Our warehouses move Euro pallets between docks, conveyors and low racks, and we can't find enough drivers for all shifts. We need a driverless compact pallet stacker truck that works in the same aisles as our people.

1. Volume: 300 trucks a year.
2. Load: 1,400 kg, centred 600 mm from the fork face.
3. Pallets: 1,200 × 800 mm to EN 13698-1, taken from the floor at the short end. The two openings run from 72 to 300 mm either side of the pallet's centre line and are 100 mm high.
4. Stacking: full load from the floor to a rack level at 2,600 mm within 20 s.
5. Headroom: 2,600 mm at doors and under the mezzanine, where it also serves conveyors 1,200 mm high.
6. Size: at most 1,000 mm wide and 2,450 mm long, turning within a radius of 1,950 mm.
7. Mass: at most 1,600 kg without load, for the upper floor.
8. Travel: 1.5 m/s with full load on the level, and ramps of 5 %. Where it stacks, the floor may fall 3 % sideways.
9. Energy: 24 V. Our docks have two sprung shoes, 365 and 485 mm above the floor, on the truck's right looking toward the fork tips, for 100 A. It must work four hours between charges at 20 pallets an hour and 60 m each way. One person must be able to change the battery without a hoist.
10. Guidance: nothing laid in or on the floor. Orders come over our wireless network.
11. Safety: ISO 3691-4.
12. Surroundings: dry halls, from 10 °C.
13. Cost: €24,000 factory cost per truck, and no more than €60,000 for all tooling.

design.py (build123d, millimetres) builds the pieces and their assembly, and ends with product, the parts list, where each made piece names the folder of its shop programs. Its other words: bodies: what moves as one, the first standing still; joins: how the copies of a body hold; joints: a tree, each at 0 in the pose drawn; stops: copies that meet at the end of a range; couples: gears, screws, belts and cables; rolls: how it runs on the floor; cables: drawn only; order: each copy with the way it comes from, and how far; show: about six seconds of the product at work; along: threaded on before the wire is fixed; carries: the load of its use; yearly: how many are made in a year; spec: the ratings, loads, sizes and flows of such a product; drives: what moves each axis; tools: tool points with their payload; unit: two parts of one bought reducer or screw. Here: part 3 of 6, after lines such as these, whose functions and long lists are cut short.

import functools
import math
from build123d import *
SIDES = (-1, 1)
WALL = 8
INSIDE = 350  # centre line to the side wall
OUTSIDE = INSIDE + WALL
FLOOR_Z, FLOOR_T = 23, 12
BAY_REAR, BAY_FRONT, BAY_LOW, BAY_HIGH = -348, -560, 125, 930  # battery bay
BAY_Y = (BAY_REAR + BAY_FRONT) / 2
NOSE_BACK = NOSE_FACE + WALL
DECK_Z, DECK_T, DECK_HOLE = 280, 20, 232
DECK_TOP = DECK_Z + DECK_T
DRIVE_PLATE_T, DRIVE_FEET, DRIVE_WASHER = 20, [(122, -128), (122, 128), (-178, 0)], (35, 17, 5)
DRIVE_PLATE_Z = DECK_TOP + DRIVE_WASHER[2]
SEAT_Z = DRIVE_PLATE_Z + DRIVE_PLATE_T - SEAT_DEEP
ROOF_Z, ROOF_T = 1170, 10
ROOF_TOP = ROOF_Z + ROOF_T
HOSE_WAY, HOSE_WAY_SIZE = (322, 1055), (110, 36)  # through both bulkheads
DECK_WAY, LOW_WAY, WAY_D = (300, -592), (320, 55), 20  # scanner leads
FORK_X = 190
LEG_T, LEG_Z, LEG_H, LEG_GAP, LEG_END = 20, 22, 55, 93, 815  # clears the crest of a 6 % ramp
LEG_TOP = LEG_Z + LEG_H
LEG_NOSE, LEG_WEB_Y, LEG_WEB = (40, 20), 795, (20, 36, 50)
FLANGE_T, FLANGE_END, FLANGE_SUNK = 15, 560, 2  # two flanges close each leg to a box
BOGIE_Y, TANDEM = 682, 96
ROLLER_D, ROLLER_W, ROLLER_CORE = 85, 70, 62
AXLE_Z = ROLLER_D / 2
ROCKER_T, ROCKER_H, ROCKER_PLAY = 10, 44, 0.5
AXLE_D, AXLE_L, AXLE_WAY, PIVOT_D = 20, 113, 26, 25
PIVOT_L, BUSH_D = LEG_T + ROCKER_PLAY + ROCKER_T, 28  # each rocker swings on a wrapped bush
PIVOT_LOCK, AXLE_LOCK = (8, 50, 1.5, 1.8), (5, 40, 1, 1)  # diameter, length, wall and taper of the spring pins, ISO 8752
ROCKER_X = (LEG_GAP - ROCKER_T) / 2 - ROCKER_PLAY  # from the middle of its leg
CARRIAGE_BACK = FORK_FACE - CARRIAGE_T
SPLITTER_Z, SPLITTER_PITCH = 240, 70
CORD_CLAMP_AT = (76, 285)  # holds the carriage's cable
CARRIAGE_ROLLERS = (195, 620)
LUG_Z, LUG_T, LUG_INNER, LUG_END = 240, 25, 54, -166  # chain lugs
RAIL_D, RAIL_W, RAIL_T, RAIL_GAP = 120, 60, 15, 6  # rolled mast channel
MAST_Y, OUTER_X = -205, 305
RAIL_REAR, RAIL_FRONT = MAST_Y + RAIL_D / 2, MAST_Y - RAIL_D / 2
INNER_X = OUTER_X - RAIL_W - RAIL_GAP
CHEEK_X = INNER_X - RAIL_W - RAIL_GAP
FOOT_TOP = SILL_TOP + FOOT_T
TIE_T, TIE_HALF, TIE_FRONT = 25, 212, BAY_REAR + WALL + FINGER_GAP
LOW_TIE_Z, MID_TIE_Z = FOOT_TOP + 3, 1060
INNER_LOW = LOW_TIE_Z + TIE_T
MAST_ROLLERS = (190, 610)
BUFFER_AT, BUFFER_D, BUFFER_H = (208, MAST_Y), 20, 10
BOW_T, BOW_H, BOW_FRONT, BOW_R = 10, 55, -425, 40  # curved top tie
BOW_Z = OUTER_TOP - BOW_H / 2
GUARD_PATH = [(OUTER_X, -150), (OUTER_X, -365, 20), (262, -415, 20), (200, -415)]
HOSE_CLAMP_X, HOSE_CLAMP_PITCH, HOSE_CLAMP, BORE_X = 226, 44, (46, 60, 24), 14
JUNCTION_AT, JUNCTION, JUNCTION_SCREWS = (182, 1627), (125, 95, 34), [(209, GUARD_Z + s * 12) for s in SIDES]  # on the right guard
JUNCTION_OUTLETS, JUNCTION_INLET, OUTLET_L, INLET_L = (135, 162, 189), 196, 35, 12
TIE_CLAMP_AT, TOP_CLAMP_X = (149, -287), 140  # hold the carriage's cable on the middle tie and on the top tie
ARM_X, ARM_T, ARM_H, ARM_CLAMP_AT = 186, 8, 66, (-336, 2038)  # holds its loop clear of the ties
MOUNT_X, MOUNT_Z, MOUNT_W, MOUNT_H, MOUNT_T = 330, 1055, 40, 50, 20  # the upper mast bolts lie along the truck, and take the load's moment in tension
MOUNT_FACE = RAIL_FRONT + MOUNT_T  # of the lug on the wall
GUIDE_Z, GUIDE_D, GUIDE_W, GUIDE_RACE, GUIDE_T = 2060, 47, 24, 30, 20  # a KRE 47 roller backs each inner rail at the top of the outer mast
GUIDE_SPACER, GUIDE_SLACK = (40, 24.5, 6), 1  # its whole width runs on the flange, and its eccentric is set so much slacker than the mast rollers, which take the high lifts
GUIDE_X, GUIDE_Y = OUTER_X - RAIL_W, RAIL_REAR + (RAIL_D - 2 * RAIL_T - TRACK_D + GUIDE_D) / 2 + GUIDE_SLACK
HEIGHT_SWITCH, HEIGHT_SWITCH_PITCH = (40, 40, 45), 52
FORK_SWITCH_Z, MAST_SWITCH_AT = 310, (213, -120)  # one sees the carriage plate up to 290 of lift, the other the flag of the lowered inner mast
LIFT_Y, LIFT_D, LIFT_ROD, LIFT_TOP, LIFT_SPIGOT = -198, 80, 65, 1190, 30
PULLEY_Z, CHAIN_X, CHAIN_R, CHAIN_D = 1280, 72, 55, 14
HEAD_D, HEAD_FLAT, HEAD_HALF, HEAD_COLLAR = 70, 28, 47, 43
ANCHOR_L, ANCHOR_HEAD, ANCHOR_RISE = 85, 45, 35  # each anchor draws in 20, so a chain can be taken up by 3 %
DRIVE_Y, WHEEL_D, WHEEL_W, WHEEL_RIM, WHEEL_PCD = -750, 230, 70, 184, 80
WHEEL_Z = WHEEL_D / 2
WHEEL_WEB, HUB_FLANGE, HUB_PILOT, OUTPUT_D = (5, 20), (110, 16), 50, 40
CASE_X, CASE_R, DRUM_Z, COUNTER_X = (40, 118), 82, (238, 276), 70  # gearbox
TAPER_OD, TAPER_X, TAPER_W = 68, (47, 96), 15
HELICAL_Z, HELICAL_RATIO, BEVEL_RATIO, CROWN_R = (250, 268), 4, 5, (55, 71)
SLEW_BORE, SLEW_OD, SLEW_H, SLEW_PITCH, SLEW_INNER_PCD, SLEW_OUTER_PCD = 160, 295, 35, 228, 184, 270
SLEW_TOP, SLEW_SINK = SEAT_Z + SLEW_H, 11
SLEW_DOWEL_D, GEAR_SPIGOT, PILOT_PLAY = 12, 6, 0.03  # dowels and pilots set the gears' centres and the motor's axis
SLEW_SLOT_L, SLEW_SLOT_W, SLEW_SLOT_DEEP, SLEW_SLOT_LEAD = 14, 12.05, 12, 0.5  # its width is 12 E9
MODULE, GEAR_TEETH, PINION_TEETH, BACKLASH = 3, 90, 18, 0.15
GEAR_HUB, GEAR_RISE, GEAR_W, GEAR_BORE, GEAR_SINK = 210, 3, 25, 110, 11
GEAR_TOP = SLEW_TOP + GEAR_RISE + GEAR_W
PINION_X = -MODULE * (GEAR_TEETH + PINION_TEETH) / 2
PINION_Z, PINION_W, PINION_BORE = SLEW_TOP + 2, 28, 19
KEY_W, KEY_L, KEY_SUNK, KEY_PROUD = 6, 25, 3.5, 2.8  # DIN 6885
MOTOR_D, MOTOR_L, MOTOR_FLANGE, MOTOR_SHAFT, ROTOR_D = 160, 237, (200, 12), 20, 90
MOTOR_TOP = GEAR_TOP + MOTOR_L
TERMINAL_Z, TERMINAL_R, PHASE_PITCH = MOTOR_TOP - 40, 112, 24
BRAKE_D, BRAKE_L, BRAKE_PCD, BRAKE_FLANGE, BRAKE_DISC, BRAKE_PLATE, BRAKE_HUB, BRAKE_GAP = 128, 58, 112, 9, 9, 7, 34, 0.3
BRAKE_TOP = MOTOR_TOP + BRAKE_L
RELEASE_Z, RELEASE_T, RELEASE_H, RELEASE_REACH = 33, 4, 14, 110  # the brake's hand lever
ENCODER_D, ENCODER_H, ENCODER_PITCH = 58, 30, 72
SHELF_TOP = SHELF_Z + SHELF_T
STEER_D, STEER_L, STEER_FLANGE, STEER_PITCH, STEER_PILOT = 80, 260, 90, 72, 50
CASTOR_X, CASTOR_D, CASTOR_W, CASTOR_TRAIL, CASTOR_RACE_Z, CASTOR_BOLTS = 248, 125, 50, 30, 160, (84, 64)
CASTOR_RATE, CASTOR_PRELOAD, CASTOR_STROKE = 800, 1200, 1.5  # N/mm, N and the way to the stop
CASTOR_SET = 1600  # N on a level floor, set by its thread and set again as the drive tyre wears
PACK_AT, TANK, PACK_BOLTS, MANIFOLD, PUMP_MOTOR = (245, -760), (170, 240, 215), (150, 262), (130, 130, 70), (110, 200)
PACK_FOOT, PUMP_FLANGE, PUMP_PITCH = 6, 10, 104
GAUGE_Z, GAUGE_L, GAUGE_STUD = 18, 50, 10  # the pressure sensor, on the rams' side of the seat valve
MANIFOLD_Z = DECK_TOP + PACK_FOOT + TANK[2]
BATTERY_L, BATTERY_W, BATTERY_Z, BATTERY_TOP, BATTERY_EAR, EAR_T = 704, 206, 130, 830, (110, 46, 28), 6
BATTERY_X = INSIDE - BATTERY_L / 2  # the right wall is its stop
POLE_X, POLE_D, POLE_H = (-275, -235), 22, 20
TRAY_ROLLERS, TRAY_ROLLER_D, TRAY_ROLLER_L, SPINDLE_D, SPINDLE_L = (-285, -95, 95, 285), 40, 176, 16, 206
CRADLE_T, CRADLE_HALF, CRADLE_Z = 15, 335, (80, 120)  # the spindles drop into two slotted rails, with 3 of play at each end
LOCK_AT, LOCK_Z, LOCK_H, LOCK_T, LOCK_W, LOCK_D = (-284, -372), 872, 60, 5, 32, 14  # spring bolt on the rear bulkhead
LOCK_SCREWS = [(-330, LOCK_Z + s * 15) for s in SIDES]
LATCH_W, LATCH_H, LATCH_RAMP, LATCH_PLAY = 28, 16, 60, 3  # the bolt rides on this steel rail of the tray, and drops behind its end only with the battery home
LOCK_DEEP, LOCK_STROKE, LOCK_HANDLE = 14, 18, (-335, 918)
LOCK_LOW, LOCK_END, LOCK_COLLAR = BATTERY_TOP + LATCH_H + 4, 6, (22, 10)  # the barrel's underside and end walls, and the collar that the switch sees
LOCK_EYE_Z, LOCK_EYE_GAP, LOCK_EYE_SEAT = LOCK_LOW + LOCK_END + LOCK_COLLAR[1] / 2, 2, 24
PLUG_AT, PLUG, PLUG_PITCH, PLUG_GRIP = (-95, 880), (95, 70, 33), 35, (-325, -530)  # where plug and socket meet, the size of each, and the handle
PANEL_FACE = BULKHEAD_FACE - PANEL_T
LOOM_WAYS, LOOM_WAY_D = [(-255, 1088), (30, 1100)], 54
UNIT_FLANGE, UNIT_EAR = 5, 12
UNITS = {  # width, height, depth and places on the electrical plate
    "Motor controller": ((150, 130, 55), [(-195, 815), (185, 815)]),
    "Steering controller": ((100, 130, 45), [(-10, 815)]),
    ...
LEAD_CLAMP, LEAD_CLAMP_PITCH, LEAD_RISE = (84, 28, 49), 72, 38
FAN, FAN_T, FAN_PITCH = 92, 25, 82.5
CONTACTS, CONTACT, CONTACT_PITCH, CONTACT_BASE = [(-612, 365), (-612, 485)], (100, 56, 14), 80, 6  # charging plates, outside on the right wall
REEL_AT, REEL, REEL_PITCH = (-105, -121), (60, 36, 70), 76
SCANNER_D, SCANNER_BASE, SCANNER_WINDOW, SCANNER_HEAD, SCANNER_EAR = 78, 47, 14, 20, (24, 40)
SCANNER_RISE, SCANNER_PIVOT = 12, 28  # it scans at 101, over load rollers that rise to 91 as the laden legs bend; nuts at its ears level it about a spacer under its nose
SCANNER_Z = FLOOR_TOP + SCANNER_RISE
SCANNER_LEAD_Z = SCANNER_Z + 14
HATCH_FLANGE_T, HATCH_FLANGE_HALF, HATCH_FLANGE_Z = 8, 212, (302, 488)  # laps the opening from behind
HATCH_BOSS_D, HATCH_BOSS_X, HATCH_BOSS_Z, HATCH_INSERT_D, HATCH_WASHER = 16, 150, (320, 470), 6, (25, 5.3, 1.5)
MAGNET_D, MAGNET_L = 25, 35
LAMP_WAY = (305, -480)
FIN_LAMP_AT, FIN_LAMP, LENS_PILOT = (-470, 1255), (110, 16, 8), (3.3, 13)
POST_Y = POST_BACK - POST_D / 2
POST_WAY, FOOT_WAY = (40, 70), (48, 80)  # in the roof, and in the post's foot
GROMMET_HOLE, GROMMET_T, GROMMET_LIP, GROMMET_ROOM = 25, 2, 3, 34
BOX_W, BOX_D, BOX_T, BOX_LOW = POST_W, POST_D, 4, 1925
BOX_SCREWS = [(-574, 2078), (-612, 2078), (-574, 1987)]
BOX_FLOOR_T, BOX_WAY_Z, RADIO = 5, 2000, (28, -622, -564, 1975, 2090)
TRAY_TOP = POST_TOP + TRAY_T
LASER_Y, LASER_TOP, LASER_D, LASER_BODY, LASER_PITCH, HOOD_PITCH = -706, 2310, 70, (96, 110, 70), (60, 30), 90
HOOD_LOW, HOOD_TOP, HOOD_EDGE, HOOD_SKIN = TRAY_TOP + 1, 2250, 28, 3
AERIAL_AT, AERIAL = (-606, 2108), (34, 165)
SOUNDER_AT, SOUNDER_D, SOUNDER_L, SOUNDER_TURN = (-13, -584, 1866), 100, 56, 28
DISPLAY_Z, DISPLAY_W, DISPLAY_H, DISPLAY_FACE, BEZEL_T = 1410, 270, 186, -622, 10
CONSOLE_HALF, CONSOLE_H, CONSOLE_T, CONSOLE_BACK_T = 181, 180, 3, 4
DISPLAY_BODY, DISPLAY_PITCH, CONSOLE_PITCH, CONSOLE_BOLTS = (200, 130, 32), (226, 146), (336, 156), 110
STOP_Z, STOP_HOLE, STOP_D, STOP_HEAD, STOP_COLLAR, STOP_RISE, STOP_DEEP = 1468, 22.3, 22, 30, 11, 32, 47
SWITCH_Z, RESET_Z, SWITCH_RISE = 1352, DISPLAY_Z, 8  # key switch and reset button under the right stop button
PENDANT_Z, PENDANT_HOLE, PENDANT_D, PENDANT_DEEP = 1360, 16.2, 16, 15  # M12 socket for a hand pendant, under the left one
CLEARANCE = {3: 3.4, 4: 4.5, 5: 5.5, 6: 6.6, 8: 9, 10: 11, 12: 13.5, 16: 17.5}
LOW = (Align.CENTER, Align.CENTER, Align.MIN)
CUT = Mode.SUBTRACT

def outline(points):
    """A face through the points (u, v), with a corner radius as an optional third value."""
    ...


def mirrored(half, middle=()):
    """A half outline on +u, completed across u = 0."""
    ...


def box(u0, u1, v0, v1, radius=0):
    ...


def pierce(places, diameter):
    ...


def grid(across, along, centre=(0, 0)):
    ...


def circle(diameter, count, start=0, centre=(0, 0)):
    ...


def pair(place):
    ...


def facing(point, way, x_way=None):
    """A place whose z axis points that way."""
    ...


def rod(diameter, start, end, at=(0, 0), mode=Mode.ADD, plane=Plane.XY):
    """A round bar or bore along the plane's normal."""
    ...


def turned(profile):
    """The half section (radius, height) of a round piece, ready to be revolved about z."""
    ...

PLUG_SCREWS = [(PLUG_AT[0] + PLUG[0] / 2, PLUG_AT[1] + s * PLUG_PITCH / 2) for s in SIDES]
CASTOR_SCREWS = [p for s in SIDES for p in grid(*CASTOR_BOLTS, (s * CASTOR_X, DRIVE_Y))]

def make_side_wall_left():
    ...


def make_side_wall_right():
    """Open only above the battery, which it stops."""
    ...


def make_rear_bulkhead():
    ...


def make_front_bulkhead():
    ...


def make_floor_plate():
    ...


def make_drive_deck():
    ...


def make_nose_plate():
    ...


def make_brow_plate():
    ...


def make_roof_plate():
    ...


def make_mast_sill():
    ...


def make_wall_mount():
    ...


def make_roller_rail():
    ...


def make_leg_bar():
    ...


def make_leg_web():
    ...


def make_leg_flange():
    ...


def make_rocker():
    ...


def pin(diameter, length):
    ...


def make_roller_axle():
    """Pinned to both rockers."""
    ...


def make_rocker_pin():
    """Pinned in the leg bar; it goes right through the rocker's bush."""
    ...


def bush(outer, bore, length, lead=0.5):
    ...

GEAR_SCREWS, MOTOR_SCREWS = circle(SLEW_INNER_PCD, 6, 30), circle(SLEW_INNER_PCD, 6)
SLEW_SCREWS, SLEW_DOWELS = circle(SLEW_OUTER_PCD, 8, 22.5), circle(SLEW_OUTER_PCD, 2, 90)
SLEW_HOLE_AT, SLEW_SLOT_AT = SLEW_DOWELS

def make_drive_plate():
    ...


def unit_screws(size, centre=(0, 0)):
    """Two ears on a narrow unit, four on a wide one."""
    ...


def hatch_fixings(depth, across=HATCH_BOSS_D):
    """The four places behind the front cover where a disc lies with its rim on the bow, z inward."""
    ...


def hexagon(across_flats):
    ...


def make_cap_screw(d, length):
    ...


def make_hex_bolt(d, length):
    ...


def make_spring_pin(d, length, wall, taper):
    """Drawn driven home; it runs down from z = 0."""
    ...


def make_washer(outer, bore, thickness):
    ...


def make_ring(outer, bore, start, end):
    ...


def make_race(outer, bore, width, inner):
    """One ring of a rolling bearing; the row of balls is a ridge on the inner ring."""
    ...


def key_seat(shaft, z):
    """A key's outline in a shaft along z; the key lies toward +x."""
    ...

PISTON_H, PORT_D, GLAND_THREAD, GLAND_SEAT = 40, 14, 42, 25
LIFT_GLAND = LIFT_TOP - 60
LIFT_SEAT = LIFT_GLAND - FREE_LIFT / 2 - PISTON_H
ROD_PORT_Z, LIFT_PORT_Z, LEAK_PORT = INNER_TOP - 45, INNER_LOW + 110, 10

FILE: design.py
def make_centre_ram_barrel():
    with BuildPart() as barrel:
        rod(LIFT_D, INNER_LOW, LIFT_TOP)
        rod(LIFT_SPIGOT, INNER_LOW - 20, INNER_LOW)
        rod(LIFT_D - 10, LIFT_SEAT, LIFT_GLAND, mode=CUT)
        rod(LIFT_ROD + 0.1, LIFT_GLAND, LIFT_TOP, mode=CUT)
        rod(LIFT_D - 30, LIFT_PORT_Z - 12, LIFT_SEAT, mode=CUT)
        rod(PORT_D, 0, LIFT_D, (0, LIFT_PORT_Z), CUT, Plane.XZ)
    return barrel.part


def make_centre_ram_rod():
    top = PULLEY_Z - HEAD_FLAT
    with BuildPart() as ram:
        rod(LIFT_ROD, LIFT_SEAT, top)
        rod(LIFT_D - 10.1, LIFT_SEAT, LIFT_SEAT + PISTON_H)
        rod(12, top - 30, top, mode=CUT)
    return ram.part


def make_buffer():
    with BuildPart() as buffer:
        rod(BUFFER_D, 0, BUFFER_H)
        rod(6, -10, 0)
    return buffer.part


def make_chain_anchor():
    with BuildPart() as anchor:
        extrude(box(-12, 12, -11, 11, 3), ANCHOR_HEAD)
        rod(16, -ANCHOR_L, 0)
        extrude(Plane.XY.offset(ANCHOR_HEAD - 22) * box(-CHAIN_D / 2, CHAIN_D / 2, -12, 12), 22, mode=CUT)
    return anchor.part


def make_roller_tyre():
    with BuildPart() as tyre:
        rod(ROLLER_D, 0, ROLLER_W)
        chamfer(tyre.edges().filter_by(GeomType.CIRCLE), 2)
        Hole(ROLLER_CORE / 2)
    return tyre.part


# ---------------------------------------------------------------- drive unit
INPUT_TOP, SHAFT_LOW, LOW_KEY_Z, HIGH_KEY_Z = SLEW_TOP - 2, SEAT_Z + 4, SEAT_Z + 18, MOTOR_TOP + BRAKE_FLANGE + KEY_L / 2
HELICAL_R = COUNTER_X / (1 + HELICAL_RATIO)
WHEEL_SCREWS, BRAKE_SCREWS = circle(WHEEL_PCD, 5, 90), circle(BRAKE_PCD, 3, 90)
ENCODER_SCREWS = pair((ENCODER_PITCH / 2, 0))
AXLE = Plane((0, 0, WHEEL_Z), x_dir=(0, 1, 0), z_dir=(1, 0, 0))


def make_slewing_outer():
    with BuildPart() as ring:
        add(make_race(SLEW_OD, SLEW_PITCH + 0.05, SLEW_H, False))
        with Locations(*[(x, y, SLEW_H) for x, y in SLEW_SCREWS]):
            CounterBoreHole(CLEARANCE[10] / 2, 8.75, SLEW_SINK)
        for place in SLEW_DOWELS:
            rod(SLEW_DOWEL_D, 0, SLEW_H, place, CUT)
    return ring.part

def make_slewing_inner():
    with BuildPart() as ring:
        add(make_race(SLEW_PITCH, SLEW_BORE, SLEW_H, True))
        with Locations(*GEAR_SCREWS):
            Hole(CLEARANCE[10] / 2)
    return ring.part


def make_gearbox_case():
    wheel_room = HELICAL_R * HELICAL_RATIO + 2
    with BuildPart() as case:
        rod(2 * CASE_R, *CASE_X, plane=AXLE)
        chamfer(case.edges().group_by(Axis.X)[-1], 12)
        extrude(Plane.XY.offset(WHEEL_Z) * box(CASE_X[0], CASE_X[1] - 12, -48, 48, 12), DRUM_Z[0] - WHEEL_Z)
        rod(2 * wheel_room + 16, *DRUM_Z, (COUNTER_X, 0))
        rod(GEAR_HUB, DRUM_Z[0], SEAT_Z)
        rod(SLEW_BORE - PILOT_PLAY, SEAT_Z, SLEW_TOP - GEAR_SPIGOT - 2)
        rod(TAPER_OD, CASE_X[0], TAPER_X[1] + TAPER_W, mode=CUT, plane=AXLE)
        rod(2 * CROWN_R[1] + 6, TAPER_X[0] + TAPER_W, TAPER_X[1], mode=CUT, plane=AXLE)
        rod(30, WHEEL_Z + CROWN_R[0], WHEEL_Z + CROWN_R[1] + 2, (COUNTER_X, 0), CUT)
        rod(25.05, WHEEL_Z + CROWN_R[1], HELICAL_Z[0], (COUNTER_X, 0), CUT)
        rod(2 * wheel_room, HELICAL_Z[0] - 0.05, HELICAL_Z[1] + 0.05, (COUNTER_X, 0), CUT)
        rod(2 * HELICAL_R + 4, HELICAL_Z[0] - 0.05, HELICAL_Z[1] + 0.05, mode=CUT)
        rod(24.05, HELICAL_Z[1], DRUM_Z[1], mode=CUT)
        rod(36.05, DRUM_Z[1] - 0.05, INPUT_TOP, mode=CUT)
        for place in GEAR_SCREWS:
            rod(10, SEAT_Z - 22, SEAT_Z, place, CUT)
    return case.part


def make_gearbox_input():
    with BuildPart() as shaft:
        rod(2 * HELICAL_R - 0.2, *HELICAL_Z)
        rod(24, HELICAL_Z[1], DRUM_Z[1])
        rod(36, DRUM_Z[1], INPUT_TOP)
        rod(MOTOR_SHAFT, SHAFT_LOW - 2, INPUT_TOP, mode=CUT)
        extrude(Plane.XY.offset(SHAFT_LOW) * box(0, MOTOR_SHAFT / 2 + KEY_PROUD, -KEY_W / 2, KEY_W / 2), INPUT_TOP - SHAFT_LOW, mode=CUT)
    return shaft.part


def make_gearbox_countershaft():
    low, high = (WHEEL_Z + r for r in CROWN_R)
    small, large = (r / BEVEL_RATIO - 0.1 for r in CROWN_R)
    wheel = HELICAL_R * HELICAL_RATIO - 0.1
    with BuildPart() as shaft:
        revolve(turned([(0, low), (small, low), (large, high), (12.5, high), (12.5, HELICAL_Z[0]), (wheel, HELICAL_Z[0]), (wheel, HELICAL_Z[1]), (0, HELICAL_Z[1])]), Axis.Z)
    return shaft.part


def make_gearbox_output():
    shaft, face = OUTPUT_D / 2, WHEEL_WEB[1]
    cone = [(r, COUNTER_X + r / BEVEL_RATIO + 0.1) for r in CROWN_R]
    with BuildPart() as output:
        revolve(turned([(0, face - 12), (HUB_PILOT / 2 - 1, face - 12), (HUB_PILOT / 2 - 0.03, face - 11), (HUB_PILOT / 2 - 0.03, face), (HUB_FLANGE[0] / 2, face),
                        (HUB_FLANGE[0] / 2, face + HUB_FLANGE[1]), (shaft, face + HUB_FLANGE[1]), (shaft, TAPER_X[0] + TAPER_W), (shaft + 4, TAPER_X[0] + TAPER_W),
                        (shaft + 4, COUNTER_X + 16), (CROWN_R[0], COUNTER_X + 16), *cone, (CROWN_R[1], TAPER_X[1] - 2), (shaft + 4, TAPER_X[1] - 2), (shaft + 4, TAPER_X[1]),
                        (shaft, TAPER_X[1]), (shaft, TAPER_X[1] + TAPER_W - 1), (0, TAPER_X[1] + TAPER_W - 1)]), Axis.Z)
        for place in WHEEL_SCREWS:
            rod(10, face, face + HUB_FLANGE[1], place, CUT)
    return output.part


def make_drive_tyre():
    with BuildPart() as tyre:
        Cylinder(WHEEL_D / 2, WHEEL_W)
        fillet(tyre.edges().filter_by(GeomType.CIRCLE), 6)
        Hole(WHEEL_RIM / 2)
    return tyre.part


def make_drive_rim():
    with BuildPart() as rim:
        Cylinder(WHEEL_RIM / 2, WHEEL_W)
        Hole(WHEEL_RIM / 2 - 9)
        rod(WHEEL_RIM - 10, *WHEEL_WEB)
        Hole(HUB_PILOT / 2)
        with Locations(*WHEEL_SCREWS):
            Hole(CLEARANCE[10] / 2)
    return rim.part


def make_motor_stator():
    with BuildPart() as stator:
        rod(MOTOR_D, GEAR_TOP, MOTOR_TOP)
        chamfer(stator.edges().group_by(Axis.Z)[-1], 6)
        rod(MOTOR_FLANGE[0], GEAR_TOP, GEAR_TOP + MOTOR_FLANGE[1])
        rod(GEAR_BORE - PILOT_PLAY, GEAR_TOP - 5, GEAR_TOP)
        extrude(Plane.XY.offset(TERMINAL_Z - 45) * box(-36, 36, MOTOR_D / 2 - 14, TERMINAL_R, 6), 45)
        for k in (-1, 0, 1):
            rod(12, TERMINAL_Z, TERMINAL_Z + 12, (k * PHASE_PITCH, TERMINAL_R - 14))
        rod(ROTOR_D + 1, GEAR_TOP + 40, MOTOR_TOP - 40, mode=CUT)
        rod(25.05, GEAR_TOP - 5, MOTOR_TOP, mode=CUT)
        for place in MOTOR_SCREWS:
            rod(CLEARANCE[8], GEAR_TOP, GEAR_TOP + MOTOR_FLANGE[1], place, CUT)
        for place in BRAKE_SCREWS:
            rod(6, MOTOR_TOP - 16, MOTOR_TOP, place, CUT)
    return stator.part


def make_motor_rotor():
    with BuildPart() as rotor:
        rod(ROTOR_D, GEAR_TOP + 50, MOTOR_TOP - 50)
        rod(34, GEAR_TOP + 40.05, MOTOR_TOP - 40.05)
        rod(25, INPUT_TOP, MOTOR_TOP + BRAKE_FLANGE)
        rod(MOTOR_SHAFT, SHAFT_LOW, BRAKE_TOP + 12)
        for z in (LOW_KEY_Z, HIGH_KEY_Z):
            extrude(key_seat(MOTOR_SHAFT, z), KEY_W, mode=CUT)
    return rotor.part


def make_brake_body():
    coil = BRAKE_FLANGE + BRAKE_DISC + BRAKE_GAP + BRAKE_PLATE
    with BuildPart() as body:
        rod(BRAKE_D, coil, BRAKE_L)
        chamfer(body.edges().group_by(Axis.Z)[-1], 1.3)
        rod(BRAKE_D, 0, BRAKE_FLANGE)
        for place in BRAKE_SCREWS:
            rod(10, 0, coil, place)
            rod(6.4, 0, BRAKE_L, place, CUT)
        rod(BRAKE_HUB + 1, 0, BRAKE_L, mode=CUT)
        for place in ENCODER_SCREWS:
            rod(4, BRAKE_L - 9, BRAKE_L, place, CUT)
        for s in SIDES:
            rod(6.1, s * (BRAKE_D / 2 - 8), s * BRAKE_D / 2, (0, RELEASE_Z), CUT, Plane.YZ)
    return body.part


def make_brake_lever():
    """Lifted, it draws the plate off the disc, so that a dead truck can be pushed; let go, it springs back."""
    inner, outer = BRAKE_D / 2 + 1, BRAKE_D / 2 + 1 + RELEASE_T
    with BuildPart() as lever:
        with BuildSketch(Plane.XY.offset(RELEASE_Z)):
            Circle(outer)
            Circle(inner, mode=CUT)
            add(box(-outer, outer, RELEASE_H / 2, outer), mode=CUT)
        extrude(amount=RELEASE_H / 2, both=True)
        for s in SIDES:
            rod(6, s * (BRAKE_D / 2 - 7), s * (inner + 1), (0, RELEASE_Z), plane=Plane.YZ)
        rod(8, inner + 1, RELEASE_REACH, (0, RELEASE_Z), plane=Plane.XZ)
        rod(16, RELEASE_REACH - 25, RELEASE_REACH, (0, RELEASE_Z), plane=Plane.XZ)
    return lever.part


def make_brake_plate():
    """Drawn released: the coil holds it off the disc, against the springs."""
    low = BRAKE_FLANGE + BRAKE_DISC + BRAKE_GAP
    with BuildPart() as plate:
        rod(BRAKE_D - 1, low, low + BRAKE_PLATE)
        rod(BRAKE_HUB + 1, low, low + BRAKE_PLATE, mode=CUT)
        for place in BRAKE_SCREWS:
            rod(10.4, low, low + BRAKE_PLATE, place, CUT)
    return plate.part


def make_brake_disc():
    with BuildPart() as disc:
        rod(BRAKE_PCD - 12, BRAKE_FLANGE + BRAKE_GAP / 2, BRAKE_FLANGE + BRAKE_GAP / 2 + BRAKE_DISC)
        rod(BRAKE_HUB, BRAKE_FLANGE, BRAKE_FLANGE + KEY_L)
        rod(MOTOR_SHAFT, 0, BRAKE_L, mode=CUT)
        extrude(box(0, MOTOR_SHAFT / 2 + KEY_PROUD, -KEY_W / 2, KEY_W / 2), BRAKE_L, mode=CUT)
    return disc.part


def make_encoder():
    with BuildPart() as encoder:
        rod(ENCODER_D, 0, ENCODER_H)
        chamfer(encoder.edges().group_by(Axis.Z)[-1], 2)
        extrude(box(-ENCODER_PITCH / 2 - 7, ENCODER_PITCH / 2 + 7, -8, 8, 5), 4)
        rod(14, ENCODER_H, ENCODER_H + 12)
        rod(36, 0, 16, mode=CUT)
        for place in ENCODER_SCREWS:
            rod(CLEARANCE[4], 0, 4, place, CUT)
    return encoder.part


def make_steering_motor():
    with BuildPart() as motor:
        extrude(box(-STEER_FLANGE / 2, STEER_FLANGE / 2, -STEER_FLANGE / 2, STEER_FLANGE / 2, 6), 8)
        rod(STEER_D, 0, 100)
        rod(STEER_D - 6, 100, STEER_L - 36)
        rod(ENCODER_D, STEER_L - 36, STEER_L)
        rod(20, STEER_L, STEER_L + 14)
        rod(STEER_PILOT - PILOT_PLAY, -6, 0)
        rod(25.05, -6, 20, mode=CUT)
        rod(60.2, 19.95, 40.05, mode=CUT)
        for place in grid(STEER_PITCH, STEER_PITCH):
            rod(CLEARANCE[6], 0, 8, place, CUT)
    return motor.part


def make_steering_output():
    shoulder = PINION_Z + PINION_W - SHELF_TOP
    with BuildPart() as shaft:
        rod(60, 20, 40)
        rod(25, shoulder, 20)
        rod(PINION_BORE - 0.02, shoulder - PINION_W + 0.5, shoulder)
        extrude(key_seat(PINION_BORE, shoulder - PINION_W / 2), KEY_W, mode=CUT)
        rod(6, shoulder - PINION_W, shoulder - PINION_W + 17, mode=CUT)
    return shaft.part


def make_castor_housing():
    """Its plunger is drawn in one with the spring pot, as it stands on a level floor"""
    collar, left = CASTOR_RACE_Z + 32, CASTOR_STROKE - (CASTOR_SET - CASTOR_PRELOAD) / CASTOR_RATE
    with BuildPart() as housing:
        extrude(Plane.XY.offset(DECK_Z) * box(-55, 55, -45, 45, 8), -10)
        rod(60, CASTOR_RACE_Z, DECK_Z)  # plunger below, setting thread above
        rod(80, CASTOR_RACE_Z, collar)  # stop collar
        rod(80, collar + left, DECK_Z - 36)  # spring pot
        rod(86, DECK_Z - 24, DECK_Z - 10)  # lock ring
        with Locations((0, 0, DECK_Z - 17)), PolarLocations(43, 4):
            Box(8, 8, 14, mode=CUT)
        rod(30.05, CASTOR_RACE_Z, CASTOR_RACE_Z + 15, mode=CUT)
        rod(44.2, CASTOR_RACE_Z + 14.95, CASTOR_RACE_Z + 26, mode=CUT)
        for place in grid(*CASTOR_BOLTS):
            rod(CLEARANCE[10], DECK_Z - 10, DECK_Z, place, CUT)
    return housing.part


def make_castor_fork():
    crown, axle, half = CASTOR_RACE_Z - 14, CASTOR_D / 2, CASTOR_W / 2 + 2
    leg = outline([(-26, crown), (CASTOR_TRAIL - 14, axle - 18, 10), (CASTOR_TRAIL + 18, axle - 18, 12), (26, crown)])
    with BuildPart() as fork:
        rod(86, crown, CASTOR_RACE_Z)
        rod(30, CASTOR_RACE_Z, CASTOR_RACE_Z + 15)
        rod(44, CASTOR_RACE_Z + 15, CASTOR_RACE_Z + 25)
        for s in SIDES:
            extrude(Plane.YZ.offset(s * (half + 3)) * leg, 3, both=True)
        rod(20, -half, half, (CASTOR_TRAIL, axle), plane=Plane.YZ)
    return fork.part


def make_castor_wheel():
    with BuildPart() as wheel:
        Cylinder(CASTOR_D / 2, CASTOR_W)
        fillet(wheel.edges().filter_by(GeomType.CIRCLE), 5)
        Cylinder(20, CASTOR_W + 3.8)
        Hole(10.03)
    return wheel.part


# ---------------------------------------------------------------- power pack, battery, electrics and sensors
STUD_H = 12
PACK_PORTS, PACK_COILS, PACK_STUDS = pair((30, 22)), pair((32, 43)), [(k * PHASE_PITCH, 0) for k in (-1, 0, 1)]
PACK_RETURNS, PUMP_SCREWS = [(-66, 84), (0, 84)], grid(PUMP_PITCH, PUMP_PITCH)
TANK_TOP = PACK_FOOT + TANK[2]
PUMP_TOP = MANIFOLD_Z + MANIFOLD[2] + PUMP_MOTOR[1]


def make_pack_tank():
    with BuildPart() as tank:
        extrude(box(-TANK[0] / 2, TANK[0] / 2, -PACK_BOLTS[1] / 2 - 12, PACK_BOLTS[1] / 2 + 12, 8), PACK_FOOT)
        extrude(box(-TANK[0] / 2, TANK[0] / 2, -TANK[1] / 2, TANK[1] / 2, 25), TANK_TOP)
        rod(30, TANK_TOP, TANK_TOP + 16, (-55, -82))  # filler and breather
        for place in PACK_RETURNS:
            rod(14, TANK_TOP, TANK_TOP + 12, place)
        for place in PUMP_SCREWS:
            rod(6, TANK_TOP - 14, TANK_TOP, place, CUT)
        for place in grid(*PACK_BOLTS):
            rod(CLEARANCE[8], 0, PACK_FOOT, place, CUT)
    return tank.part


def make_pack_manifold():
    with BuildPart() as manifold:
        Box(*MANIFOLD, align=LOW)
        for place in PACK_PORTS:
            rod(22, -MANIFOLD[1] / 2, -MANIFOLD[1] / 2 - 14, place, plane=Plane.XZ)
        for place in PACK_COILS:  # lowering valve and seat valve
            rod(36, MANIFOLD[1] / 2, MANIFOLD[1] / 2 + 50, place, plane=Plane.XZ)
        for place in PUMP_SCREWS:
            rod(CLEARANCE[6], 0, MANIFOLD[2], place, CUT)
        rod(PORT_D, MANIFOLD[1] / 2 - GAUGE_STUD - 3, MANIFOLD[1] / 2, (0, GAUGE_Z), CUT, Plane.XZ)
    return manifold.part


def make_pressure_sensor():
    with BuildPart() as sensor:
        rod(PORT_D, -GAUGE_STUD, 0)
        extrude(hexagon(22), 10)
        rod(20, 0, GAUGE_L - 10)
        rod(12, 0, GAUGE_L)
    return sensor.part


def make_pack_motor():
    with BuildPart() as motor:
        rod(PUMP_MOTOR[0], 0, PUMP_MOTOR[1])
        chamfer(motor.edges().group_by(Axis.Z)[-1], 5)
        for place in PACK_STUDS:
            rod(14, PUMP_MOTOR[1], PUMP_MOTOR[1] + STUD_H, place)
        extrude(box(-MANIFOLD[0] / 2, MANIFOLD[0] / 2, -MANIFOLD[1] / 2, MANIFOLD[1] / 2, 12), PUMP_FLANGE)
        for place in PUMP_SCREWS:
            rod(CLEARANCE[6], 0, PUMP_FLANGE, place, CUT)
    return motor.part


def make_battery():
    height, (span, rise, eye) = BATTERY_TOP - BATTERY_Z, BATTERY_EAR
    with BuildPart() as battery:
        extrude(box(-BATTERY_L / 2, BATTERY_L / 2, -BATTERY_W / 2, BATTERY_W / 2, 6), height)
        for s in SIDES:
            with BuildSketch(Plane.YZ.offset(s * (BATTERY_L - EAR_T) / 2)):
                add(outline([(-span / 2, height), (span / 2, height), (0, height + rise + 14, 22)]))
                pierce([(0, height + eye / 2 + 2)], eye)
            extrude(amount=EAR_T / 2, both=True)
        with Locations((0, 0, height)), GridLocations(50, 90, 6, 2):
            Cylinder(14, 12, align=LOW)  # cell caps
        for x in POLE_X:
            rod(POLE_D, height, height + POLE_H, (x - BATTERY_X, 0))  # bolted and capped
        catch, end = LOCK_AT[0] + LOCK_D / 2 + LATCH_PLAY - BATTERY_X, BATTERY_L / 2 - EAR_T
        with BuildSketch(Plane.XZ.offset(BAY_Y - LOCK_AT[1])):
            add(outline([(catch, height), (end, height), (end - LATCH_RAMP, height + LATCH_H), (catch, height + LATCH_H)]))
        extrude(amount=LATCH_W / 2, both=True)
    return battery.part


def make_battery_lock():
    (x, y), top = LOCK_AT, LOCK_Z + LOCK_H / 2
    with BuildPart() as lock:
        with BuildSketch(Plane.XZ.offset(-BAY_REAR)):
            add(box(LOCK_SCREWS[0][0] - 13, x + LOCK_W / 2, LOCK_Z - LOCK_H / 2, LOCK_Z + LOCK_H / 2))
            pierce(LOCK_SCREWS, CLEARANCE[8])
        extrude(amount=LOCK_T)
        with BuildSketch(Plane.XY.offset(LOCK_LOW)):
            add(outline([(x - LOCK_W / 2, y - LOCK_W / 2, 12), (x + LOCK_EYE_SEAT, y - LOCK_W / 2, 3), (x + LOCK_EYE_SEAT, BAY_REAR), (x - LOCK_W / 2, BAY_REAR)]))
            pierce([LOCK_AT], LOCK_D + 0.1)
        extrude(amount=top - LOCK_LOW)
        rod(LOCK_COLLAR[0] + 1, LOCK_LOW + LOCK_END, top - LOCK_END, LOCK_AT, CUT)
        rod(12, x, x + LOCK_EYE_SEAT, (y, LOCK_EYE_Z), CUT, Plane.YZ)
    return lock.part


def make_lock_bolt():
    """Drawn shot behind the tray's latch rail; the spring that bears on its collar is left out"""
    tip, seat = (*LOCK_AT, BATTERY_TOP + LATCH_H - LOCK_DEEP), LOCK_LOW + LOCK_END
    with BuildPart() as bolt:
        with BuildLine():
            FilletPolyline(tip, (*LOCK_AT, LOCK_HANDLE[1]), (LOCK_HANDLE[0], LOCK_AT[1], LOCK_HANDLE[1]), radius=LOCK_D)
        with BuildSketch(Plane(tip)):
            Circle(LOCK_D / 2)
        sweep()
        chamfer(bolt.edges().group_by(Axis.Z)[0], 2)
        rod(LOCK_COLLAR[0], seat, seat + LOCK_COLLAR[1], LOCK_AT)
    return bolt.part


def plug_nose():
    return Plane.XY.offset(4) * box(0, 30, 5 - PLUG[1] / 2, PLUG[1] / 2 - 5)


def make_battery_socket():
    with BuildPart() as socket:
        extrude(box(0, PLUG[0], -PLUG[1] / 2, PLUG[1] / 2, 3), PLUG[2])
        extrude(plug_nose(), PLUG[2] - 8, mode=CUT)
        for x, z in PLUG_SCREWS:
            rod(CLEARANCE[6], 0, PLUG[2], (x - PLUG_AT[0], z - PLUG_AT[1]), CUT)
    return socket.part


def make_battery_plug():
    """It is pulled out sideways by its handle, which stands in the bay's opening."""
    grip, rise = PLUG_GRIP[0] - PLUG_AT[0], PLUG_GRIP[1] - BAY_FRONT
    with BuildPart() as plug:
        extrude(box(-PLUG[0], 0, -PLUG[1] / 2, PLUG[1] / 2, 3), PLUG[2])
        extrude(plug_nose(), PLUG[2] - 8)
        extrude(Plane.XY.offset(2) * box(grip - 8, 5 - PLUG[0], -10, 10), 6)
        rod(16, 2, rise, (grip, 0))
        rod(20, -PLUG[1] / 2, PLUG[1] / 2, (grip, rise), plane=Plane.XZ)
    return plug.part


def make_tray_roller():
    with BuildPart() as roller:
        Cylinder(TRAY_ROLLER_D / 2, TRAY_ROLLER_L)
        Cylinder(SPINDLE_D / 2, SPINDLE_L)
        chamfer(roller.edges().filter_by(GeomType.CIRCLE).group_by(lambda e: round(abs(e.arc_center.Z)))[-1], 1)
    return roller.part


SAFETY_ROWS = (("scanner 1", "scanner 2", "encoder", "angle", "pressure", "forks low", "scanner 3", "scanner 4"),
               ("contactor", "mirror", "torque off 1", "torque off 2", "torque off 3", "battery lock", "mast home", "relay"),
               ("supply", "CAN", "pendant", "mode", "reset", "stop 1", "stop 2", "warning", "fork tips"))
TERMINALS = {  # studs and sockets on each unit's face
    "Motor controller": {"+": (-50, 42), "-": (-15, 42), "key": (15, 42), "U": (-24, -42), "V": (0, -42), "W": (24, -42), "signal": (45, 42), "feedback": (55, 0),
                         "coil supply": (-55, 0), "coils": (-12, 0), "torque off": (22, 0)},
    "Steering controller": {"+": (-30, 42), "-": (0, 42), "key": (-25, 0), "motor": (-20, -42), "signal": (30, 42), "feedback": (25, -42), "torque off": (25, 0)},
    **{f"{name} fuse": {"in": (0, 22), "out": (0, -22)} for name in ("Main", "Charging", "Steering")},
    "Control fuse": {"in": (0, -14), "out": (0, 14)},
    "Contactor": {"in": (-15, -20), "out": (15, -20), "coil": (-15, 20), "mirror": (15, 20)},
    "Converter": {"+": (-45, -18), "-": (-20, -18), "out": (40, 15)},
    "Safety controller": {name: (17.5 * (k - (len(names) - 1) / 2), 22 * row) for row, names in enumerate(SAFETY_ROWS, -1) for k, name in enumerate(names)},
    "Safety relay": {"control": (-11, 20), "supply": (11, 20), "brake": (-11, -20), "valves": (11, -20)},
    "Computer": {"CAN": (-30, -20), "supply": (75, -20), "net": (75, 20), "display": (45, 20), "pallet": (15, 20), "height": (-15, 20), "sounder": (45, -20), "charge": (10, -20)},
}


@functools.cache
def make_unit(name):
    size = UNITS[name][0]
    with BuildPart() as unit:
        extrude(box(-size[0] / 2, size[0] / 2, -size[1] / 2 - UNIT_EAR, size[1] / 2 + UNIT_EAR, 4), UNIT_FLANGE)
        extrude(box(-size[0] / 2, size[0] / 2, -size[1] / 2, size[1] / 2, 6), size[2])
        for place in TERMINALS[name].values():
            rod(14, size[2], size[2] + STUD_H, place)
        for place in unit_screws(size):
            rod(CLEARANCE[5], 0, UNIT_FLANGE, place, CUT)
    return unit.part


def make_fan():
    with BuildPart() as fan:
        extrude(box(-FAN / 2, FAN / 2, -FAN / 2, FAN / 2, 4), FAN_T)
        rod(FAN - 4, 0, FAN_T, mode=CUT)
        rod(34, 0, FAN_T)
        with Locations((0, 0, FAN_T / 2)), PolarLocations(30, 7):
            Box(30, 20, 1.5, rotation=(40, 0, 0))
        for place in grid(FAN_PITCH, FAN_PITCH):
            rod(CLEARANCE[4], 0, FAN_T, place, CUT)
    return fan.part


def make_charging_contact():
    with BuildPart() as contact:
        extrude(box(-CONTACT[0] / 2, CONTACT[0] / 2, -CONTACT[1] / 2, CONTACT[1] / 2, 5), CONTACT_BASE)
        extrude(Plane.YZ * outline(mirrored([(CONTACT[1] / 2, CONTACT_BASE), (15, CONTACT[2])])), 30, both=True)  # the dock's sprung shoe rides up these ramps
        rod(14, -10, 0)
        for place in pair((CONTACT_PITCH / 2, 0)):
            rod(CLEARANCE[5], 0, CONTACT[2], place, CUT)
    return contact.part


def make_scanner():
    neck, top = SCANNER_BASE + SCANNER_WINDOW, SCANNER_BASE + SCANNER_WINDOW + SCANNER_HEAD
    r = SCANNER_D / 2
    with BuildPart() as scanner:
        revolve(turned([(0, 0), (r, 0), (r, SCANNER_BASE), (r - 10, SCANNER_BASE), (r - 3, neck), (r, neck), (r, top, 6), (0, top)]), Axis.Z)
        rod(12, -r + 8, -r, (0, SCANNER_LEAD_Z - SCANNER_Z), CUT, Plane.YZ)  # M12 socket
        rod(5, 0, 9, (SCANNER_PIVOT, 0), CUT)
        for s in SIDES:
            ear = (-SCANNER_EAR[0], s * SCANNER_EAR[1])
            with BuildSketch():
                SlotCenterPoint((0, 0), ear, 14)
                add(box(0, SCANNER_D, -SCANNER_D, SCANNER_D), mode=CUT)
            extrude(amount=UNIT_FLANGE)
            rod(CLEARANCE[5], 0, UNIT_FLANGE, ear, CUT)
    return scanner.part


EYE_L = 55


def make_barrel_sensor():
    with BuildPart() as sensor:
        rod(12, -EYE_L + 8, 0)
        rod(9, -EYE_L, 0)
    return sensor.part


def make_splitter():
    with BuildPart() as splitter:
        extrude(box(-SPLITTER_PITCH / 2 - 10, SPLITTER_PITCH / 2 + 10, -16, 16, 4), 22)
        for place in pair((SPLITTER_PITCH / 2, 0)):
            rod(CLEARANCE[5], 0, 22, place, CUT)
    return splitter.part


def make_height_encoder():
    with BuildPart() as reel:
        extrude(box(-REEL_PITCH / 2 - 7, REEL_PITCH / 2 + 7, -REEL[1] / 2, REEL[1] / 2, 4), UNIT_FLANGE)
        extrude(Plane.XZ * outline(mirrored([(REEL[0] / 2, 0), (REEL[0] / 2, REEL[2], 22)])), REEL[1] / 2, both=True)
        rod(10, REEL[2], REEL[2] + 8)
        for place in pair((REEL_PITCH / 2, 0)):
            rod(CLEARANCE[5], 0, UNIT_FLANGE, place, CUT)
    return reel.part


def make_height_switch():
    width, length, height = HEIGHT_SWITCH
    with BuildPart() as switch:
        extrude(box(-width / 2, width / 2, -length / 2 - UNIT_EAR, length / 2 + UNIT_EAR, 4), UNIT_FLANGE)
        extrude(box(-width / 2, width / 2, -length / 2, length / 2, 3), height)
        for s in SIDES:
            rod(CLEARANCE[5], 0, UNIT_FLANGE, (0, s * HEIGHT_SWITCH_PITCH / 2), CUT)
    return switch.part


def make_junction_box():
    (x, z), (width, height, depth) = JUNCTION_AT, JUNCTION
    with BuildPart() as case:
        extrude(box(-width / 2, width / 2, -height / 2, height / 2, 8), depth)
        chamfer(case.edges().group_by(Axis.Z)[-1], 3)
        for at in JUNCTION_OUTLETS:
            rod(18, height / 2, height / 2 + OUTLET_L, (at - x, depth / 2), plane=Plane.XZ)
        rod(18, -height / 2, -height / 2 - INLET_L, (JUNCTION_INLET - x, depth / 2), plane=Plane.XZ)
        for u, v in JUNCTION_SCREWS:
            rod(CLEARANCE[5], 0, depth, (u - x, v - z), CUT)
    return case.part


def make_twin_clamp(bore):
    with BuildPart() as clamp:
        Box(*HOSE_CLAMP, align=LOW)
        for s in SIDES:
            rod(bore, -HOSE_CLAMP[1], HOSE_CLAMP[1], (s * BORE_X, HOSE_CLAMP[2] / 2), CUT, Plane.XZ)
            rod(CLEARANCE[6], 0, HOSE_CLAMP[2], (0, s * HOSE_CLAMP_PITCH / 2), CUT)
    return clamp.part


def make_laser():
    seat, top, r = HOOD_TOP - HOOD_SKIN - TRAY_TOP, LASER_TOP - TRAY_TOP, LASER_D / 2
    with BuildPart() as laser:
        extrude(box(-LASER_BODY[0] / 2, LASER_BODY[0] / 2, -LASER_BODY[1] / 2, LASER_BODY[1] / 2, 12), LASER_BODY[2])
        extrude(box(-r + 1, r - 1, -HOOD_PITCH / 2 - 6, HOOD_PITCH / 2 + 6, 20), seat)
        revolve(turned([(0, seat), (r - 3, seat), (r - 6, top - 4), (r, top - 3), (r, top), (0, top)]), Axis.Z)
        for place in grid(*LASER_PITCH):
            rod(5, 0, 10, place, CUT)
        for s in SIDES:
            rod(4, seat - 9, seat, (0, s * HOOD_PITCH / 2), CUT)
    return laser.part


def make_radio():
    thick, front, rear, low, high = RADIO
    with BuildPart() as radio:
        extrude(Plane.YZ * box(front, rear, low, high, 4), thick)
        for place in BOX_SCREWS:
            rod(4, 0, 8, place, CUT, Plane.YZ)
    return radio.part


def make_aerial():
    with BuildPart() as aerial:
        extrude(box(-AERIAL[0] / 2, AERIAL[0] / 2, -AERIAL[0] / 2, AERIAL[0] / 2, 7), AERIAL[1])
        chamfer(aerial.faces().sort_by(Axis.Z)[-1].edges(), 2)
        rod(12, -10, 0)
    return aerial.part


def make_sounder():
    """It faces +z and hangs by the stud on +y."""
    r, half, neck = SOUNDER_D / 2, SOUNDER_L / 2, BOX_LOW - BOX_FLOOR_T - SOUNDER_AT[2]
    with BuildPart() as sounder:
        revolve(turned([(0, -half), (r - 22, -half, 6), (r, -4, 10), (r, half, 3), (r - 7, half), (r - 7, half - 5), (r - 11, half - 5), (r - 13, half - 1),
                        (18, half - 1), (12, half + 4, 6), (0, half + 4)]), Axis.Z)
        for place in circle(56, 6, 30):
            rod(9, half - 8, half, place, CUT)
        rod(20, 10 - r, -neck, plane=Plane.XZ)
        rod(12, -neck, -neck - 14, plane=Plane.XZ)
    return sounder.part


def make_display():
    with BuildPart() as display:
        extrude(box(-DISPLAY_W / 2, DISPLAY_W / 2, -DISPLAY_H / 2, DISPLAY_H / 2, 6), BEZEL_T)
        extrude(box(-DISPLAY_BODY[0] / 2, DISPLAY_BODY[0] / 2, -DISPLAY_BODY[1] / 2, DISPLAY_BODY[1] / 2, 4), -DISPLAY_BODY[2])
        extrude(Plane.XY.offset(BEZEL_T) * box(5 - DISPLAY_W / 2, DISPLAY_W / 2 - 5, 5 - DISPLAY_H / 2, DISPLAY_H / 2 - 5, 4), -1.5, mode=CUT)
        for place in grid(*DISPLAY_PITCH):
            rod(4, 0, 7, place, CUT)
    return display.part


def make_display_glass():
    with BuildPart() as glass:
        extrude(Plane.XY.offset(BEZEL_T) * box(6 - DISPLAY_W / 2, DISPLAY_W / 2 - 6, 6 - DISPLAY_H / 2, DISPLAY_H / 2 - 6, 3), -1.5)
    return glass.part


def make_stop_body():
    with BuildPart() as body:
        rod(STOP_HEAD + 4, 0, STOP_COLLAR)
        fillet(body.edges().group_by(Axis.Z)[-1], 2)
        rod(STOP_D, -13, 0)
        rod(18.3, 0, STOP_COLLAR, mode=CUT)
    return body.part


def make_stop_head():
    with BuildPart() as head:
        rod(STOP_HEAD, STOP_COLLAR + 5, STOP_RISE)
        fillet(head.edges().group_by(Axis.Z)[-1], 8)
        rod(18.2, 5, STOP_RISE - 2)
    return head.part


def make_contact_block():
    with BuildPart() as contacts:
        extrude(Plane.XY.offset(-13) * box(-14, 14, -14, 14, 2), -6)
        extrude(Plane.XY.offset(-19) * box(-10, 10, -19, 19), 19 - STOP_DEEP)
    return contacts.part


def make_fin_lamp():
    with BuildPart() as lamp:
        with BuildSketch():
            SlotOverall(FIN_LAMP[0] - 1, FIN_LAMP[1] - 1)
        extrude(amount=FIN_LAMP[2])
    return lamp.part


@functools.cache
def make_grommet(hole, wall, length=0, membrane=0):
    """Pushed in from outside: the flange lies on z = 0, and the bead springs out behind the wall. A membrane is pierced by its cables, and seals round them."""
    with BuildPart() as grommet:
        for z, grown, depth, taper, mode in ((0, GROMMET_LIP, GROMMET_T, 0, Mode.ADD), (0, 0, -wall, 0, Mode.ADD), (-wall, 0.6, -2 * GROMMET_T, 20, Mode.ADD),
                                             (GROMMET_T - membrane, -GROMMET_T, -wall - 3 * GROMMET_T, 0, CUT)):
            with BuildSketch(Plane.XY.offset(z)):
                if length:
                    SlotOverall(length + 2 * grown, hole + 2 * grown, rotation=90)
                else:
                    Circle(hole / 2 + grown)
            extrude(amount=depth, taper=taper, mode=mode)
    return grommet.part


def make_lead_clamp():
    with BuildPart() as clamp:
        Box(*LEAD_CLAMP, align=LOW)
        for k in (-1, 0, 1):
            rod(10, -LEAD_CLAMP[1], LEAD_CLAMP[1], (k * PHASE_PITCH, LEAD_RISE), CUT, Plane.XZ)
        for place in pair((LEAD_CLAMP_PITCH / 2, 0)):
            rod(CLEARANCE[5], 0, LEAD_CLAMP[2], place, CUT)
    return clamp.part


def make_main_switch():
    with BuildPart() as switch:
        rod(STOP_HEAD, 0, SWITCH_RISE)
        chamfer(switch.edges().group_by(Axis.Z)[-1], 1.5)
        rod(STOP_D, -13, 0)
        extrude(box(-1.2, 1.2, -4, 4), SWITCH_RISE, mode=CUT)
    return switch.part


def make_reset_button():
    with BuildPart() as button:
        rod(STOP_HEAD, 0, SWITCH_RISE)
        chamfer(button.edges().group_by(Axis.Z)[-1], 1.5)
        rod(STOP_D, -13, 0)
        add(make_ring(STOP_D + 1, STOP_D, SWITCH_RISE - 3, SWITCH_RISE), mode=CUT)
    return button.part


def make_pendant_socket():
    with BuildPart() as socket:
        rod(20, 0, 4)
        rod(15, 0, 9)
        chamfer(socket.edges().group_by(Axis.Z)[-1], 1)
        rod(PENDANT_D, -PENDANT_DEEP, 0)
    return socket.part


def make_pendant_nut():
    with BuildPart() as nut:
        extrude(Plane.XY.offset(-CONSOLE_T) * hexagon(19), -3)
        Hole(PENDANT_D / 2)
    return nut.part


def make_magnet():
    with BuildPart() as magnet:
        rod(MAGNET_D, 0, MAGNET_L)
    return magnet.part


# ---------------------------------------------------------------- places
UP, DOWN, FORWARD, BACK = (0, 0, 1), (0, 0, -1), (0, -1, 0), (0, 1, 0)
HANDS = [Rot(0, 180, 0), Location()]  # a flat or evenly high piece of the right side, turned over for the left
DRIVE = Pos(0, DRIVE_Y, 0)
PINION = DRIVE * Pos(PINION_X, 0, 0) * Rot(0, 0, 180 / PINION_TEETH)
HUB = DRIVE * Location(AXLE)
LEG_BARS = [s * FORK_X + t * (LEG_GAP + LEG_T) / 2 for s in SIDES for t in SIDES]

ROCKERS = [s * FORK_X + t * ROCKER_X for s in SIDES for t in SIDES]
LOAD_WHEELS = [(s * FORK_X, BOGIE_Y + t * TANDEM / 2, AXLE_Z) for s in SIDES for t in SIDES]
STUBS = [facing((s * x, MAST_Y, z), (s, 0, 0)) for x, heights in ((INNER_X, MAST_ROLLERS), (CHEEK_X, CARRIAGE_ROLLERS)) for s in SIDES for z in heights]
PULLEYS = [facing((s * CHAIN_X, LIFT_Y, PULLEY_Z), (s, 0, 0)) for s in SIDES]
ANCHORS = [(s * CHAIN_X, LIFT_Y + t * CHAIN_R, z) for t, z in ((-1, MID_TIE_Z + TIE_T), (1, LUG_Z + LUG_T / 2)) for s in SIDES]
FLANKS = [lambda x, s=s: facing((s * x, 0, 0), (s, 0, 0), (0, s, 0)) for s in SIDES]
SOUNDER_WAY = (-math.cos(math.radians(SOUNDER_TURN)), -math.sin(math.radians(SOUNDER_TURN)), 0)
CLAMP_FACE = GUARD_PATH[-1][1]
GUIDES = [facing((s * (GUIDE_X - GUIDE_SPACER[2]), GUIDE_Y, GUIDE_Z), (-s, 0, 0)) for s in SIDES]
FORK_SWITCH_AT = (OUTER_X - RAIL_T / 2, RAIL_REAR, FORK_SWITCH_Z)
HEIGHT_SWITCHES = [facing(FORK_SWITCH_AT, BACK), facing((*MAST_SWITCH_AT, FOOT_TOP), UP, BACK)]
CORD_CLAMPS = [facing((CORD_CLAMP_AT[0], CARRIAGE_BACK, CORD_CLAMP_AT[1]), FORWARD, UP), facing((*TIE_CLAMP_AT, MID_TIE_Z + TIE_T), UP, BACK),
               facing((ARM_X, *ARM_CLAMP_AT), (-1, 0, 0)), facing((TOP_CLAMP_X, BOW_FRONT + BOW_T, BOW_Z), BACK, UP)]
CONTACT_PLACES = [facing((OUTSIDE, y, z), (1, 0, 0), UP) for y, z in CONTACTS]
PLUG_PLACE = facing((PLUG_AT[0], BAY_FRONT, PLUG_AT[1]), BACK)
LOCK_EYE = facing((LOCK_AT[0] + LOCK_COLLAR[0] / 2 + LOCK_EYE_GAP, LOCK_AT[1], LOCK_EYE_Z), (-1, 0, 0))
GAUGE_PLACE = facing((PACK_AT[0], PACK_AT[1] - MANIFOLD[1] / 2, MANIFOLD_Z + GAUGE_Z), FORWARD)
HATCH_WASHERS = hatch_fixings(HATCH_FLANGE_T, HATCH_WASHER[0])


def both(z=0):
    return [Pos(0, 0, z) * hand for hand in HANDS]


def on_top(places, z, way=UP):
    return [facing((x, y, z), way) for x, y in places]


def on_front(places, y, way=FORWARD):
    return [facing((x, y, z), way) for x, z in places]


def on_sides(places, x, outward=1):
    return [facing((s * x, y, z), (s * outward, 0, 0)) for s in SIDES for y, z in places]


def bay_side(places):
    """On both bulkheads, facing into the battery bay."""
    return [place for at in places for place in on_front([at], BAY_REAR) + on_front([at], BAY_FRONT, BACK)]


def on_panel(name):
    return on_front(UNITS[name][1], PANEL_FACE)


def key_place(shaft, z):
    return facing((shaft / 2 - KEY_SUNK, 0, z), (1, 0, 0), UP)


def set_out(places, piece):
    return [place * piece for place in places]


if __name__ == "__main__":
    assembly = Compound(children=[
        Pos(0, 0, FLOOR_Z) * make_floor_plate(),  # Floor plate-1
        Pos(-OUTSIDE, 0, 0) * make_side_wall_left(),  # Side wall left-1
        Pos(INSIDE, 0, 0) * make_side_wall_right(),  # Side wall right-1
        Pos(0, BAY_REAR + WALL, 0) * make_rear_bulkhead(),  # Rear bulkhead-1
        Pos(0, BAY_FRONT, 0) * make_front_bulkhead(),  # Front bulkhead-1
        Pos(0, 0, DECK_Z) * make_drive_deck(),  # Drive deck-1
        Pos(0, NOSE_BACK, 0) * make_nose_plate(),  # Nose plate-1
        Pos(0, NOSE_BACK, 0) * make_brow_plate(),  # Brow plate-1
        Pos(0, 0, ROOF_Z) * make_roof_plate(),  # Roof plate-1
        Pos(0, 0, LEG_TOP) * make_mast_sill(),  # Mast sill-1
        *set_out([Pos(0, MOUNT_FACE, 0) * p for p in both(MOUNT_Z)], make_wall_mount()),  # Wall mount
        *set_out([Pos(0, y, 0) for y in (BAY_FRONT + CRADLE_T, BAY_REAR)], make_roller_rail()),  # Roller rail
        *set_out(bay_side(pair(LOW_WAY)), make_grommet(WAY_D, WALL)),  # Wall grommet
        *set_out(bay_side(pair(HOSE_WAY)), make_grommet(HOSE_WAY_SIZE[1], WALL, HOSE_WAY_SIZE[0], membrane=1)),  # Hose grommet
        *set_out(on_front(LOOM_WAYS, BAY_FRONT, BACK), make_grommet(LOOM_WAY_D, WALL, membrane=1)),  # Loom grommet
        facing((0, POST_Y, ROOF_Z), DOWN) * make_grommet(POST_WAY[0], ROOF_T, POST_WAY[1], membrane=1),  # Post seal-1
        *set_out(on_top(pair(DECK_WAY), DECK_TOP), make_grommet(WAY_D, DECK_T)),  # Deck grommet
        *set_out(on_top(pair(LAMP_WAY), ROOF_TOP), make_grommet(WAY_D, ROOF_T)),  # Roof grommet
        *set_out([Pos(x, 0, 0) for x in LEG_BARS], make_leg_bar()),  # Leg bar
        *set_out([Pos(s * FORK_X, LEG_WEB_Y, LEG_WEB[2]) for s in SIDES], make_leg_web()),  # Leg web
        *set_out([Pos(s * FORK_X, 0, z) for s in SIDES for z in (LEG_Z + FLANGE_SUNK, LEG_TOP - FLANGE_SUNK - FLANGE_T)], make_leg_flange()),  # Leg flange
        *set_out([Pos(x, BOGIE_Y, AXLE_Z) for x in ROCKERS], make_rocker()),  # Rocker
        *set_out([facing((x - ROCKER_T / 2, BOGIE_Y, AXLE_Z), (1, 0, 0)) for x in ROCKERS], bush(BUSH_D, PIVOT_D, ROCKER_T, 0.4)),  # Rocker bush
        *set_out([facing((x + t * LEG_T / 2, BOGIE_Y, AXLE_Z), (-t, 0, 0)) for x, t in zip(LEG_BARS, SIDES * 2)], make_rocker_pin()),  # Rocker pin
        *set_out(on_top([(x, BOGIE_Y) for x in LEG_BARS], AXLE_Z + PIVOT_LOCK[1] / 2), make_spring_pin(*PIVOT_LOCK)),  # Pivot spring pin
        *set_out([facing((x - AXLE_L / 2, y, z), (1, 0, 0)) for x, y, z in LOAD_WHEELS], make_roller_axle()),  # Roller axle
        *set_out(on_top([(x, BOGIE_Y + t * TANDEM / 2) for x in ROCKERS for t in SIDES], AXLE_Z + AXLE_LOCK[1] / 2), make_spring_pin(*AXLE_LOCK)),  # Axle spring pin
        *set_out([facing((x - ROLLER_W / 2, y, z), (1, 0, 0)) for x, y, z in LOAD_WHEELS], make_roller_tyre()),  # Load roller tyre
        *set_out([facing((x - ROLLER_W / 2, y, z), (1, 0, 0)) for x, y, z in LOAD_WHEELS], make_race(ROLLER_CORE, 30.05, ROLLER_W, False)),  # Load roller core
        *set_out([facing((x - ROLLER_W / 2 - 1, y, z), (1, 0, 0)) for x, y, z in LOAD_WHEELS], make_race(30, AXLE_D, ROLLER_W + 2, True)),  # Load roller bearing
        *set_out(on_top(pair((CASTOR_X, DRIVE_Y)), 0), make_castor_housing()),  # Castor housing
        *set_out(on_top(pair((CASTOR_X, DRIVE_Y)), 0), make_castor_fork()),  # Castor fork
        *set_out([facing((s * CASTOR_X, DRIVE_Y + CASTOR_TRAIL, CASTOR_D / 2), (1, 0, 0)) for s in SIDES], make_castor_wheel()),  # Castor wheel
        *set_out(on_top(CASTOR_SCREWS, DECK_Z - 10, DOWN), make_cap_screw(10, 25)),  # Castor screw

        *set_out([DRIVE * p for p in on_top(DRIVE_FEET, DECK_TOP)], make_washer(*DRIVE_WASHER)),  # Drive plate washer
        DRIVE * Pos(0, 0, DRIVE_PLATE_Z) * make_drive_plate(),  # Drive plate-1
        *set_out([DRIVE * p for p in on_top(DRIVE_FEET, DRIVE_PLATE_Z + DRIVE_PLATE_T)], make_hex_bolt(16, 45)),  # Drive plate bolt
        *set_out([DRIVE * Pos(*SLEW_HOLE_AT, DRIVE_PLATE_Z), DRIVE * Pos(*SLEW_SLOT_AT, SEAT_Z - SLEW_SLOT_DEEP)], pin(SLEW_DOWEL_D, 30)),  # Slewing dowel
        DRIVE * Pos(0, 0, SEAT_Z) * make_slewing_outer(),  # Slewing outer ring-1
        DRIVE * Pos(0, 0, SEAT_Z) * make_slewing_inner(),  # Slewing inner ring-1
        *set_out([DRIVE * p for p in on_top(SLEW_SCREWS, SLEW_TOP - SLEW_SINK)], make_cap_screw(10, 40)),  # Slewing screw
        DRIVE * make_gearbox_case(),  # Gearbox case-1
        DRIVE * make_gearbox_input(),  # Gearbox input-1
        DRIVE * Pos(COUNTER_X, 0, 0) * make_gearbox_countershaft(),  # Gearbox countershaft-1
        HUB * make_gearbox_output(),  # Gearbox output-1
        *set_out([HUB * Pos(0, 0, x) for x in TAPER_X], make_race(TAPER_OD, 54.05, TAPER_W, False)),  # Output bearing cup
        *set_out([HUB * Pos(0, 0, x) for x in TAPER_X], make_race(54, OUTPUT_D, TAPER_W, True)),  # Output bearing cone
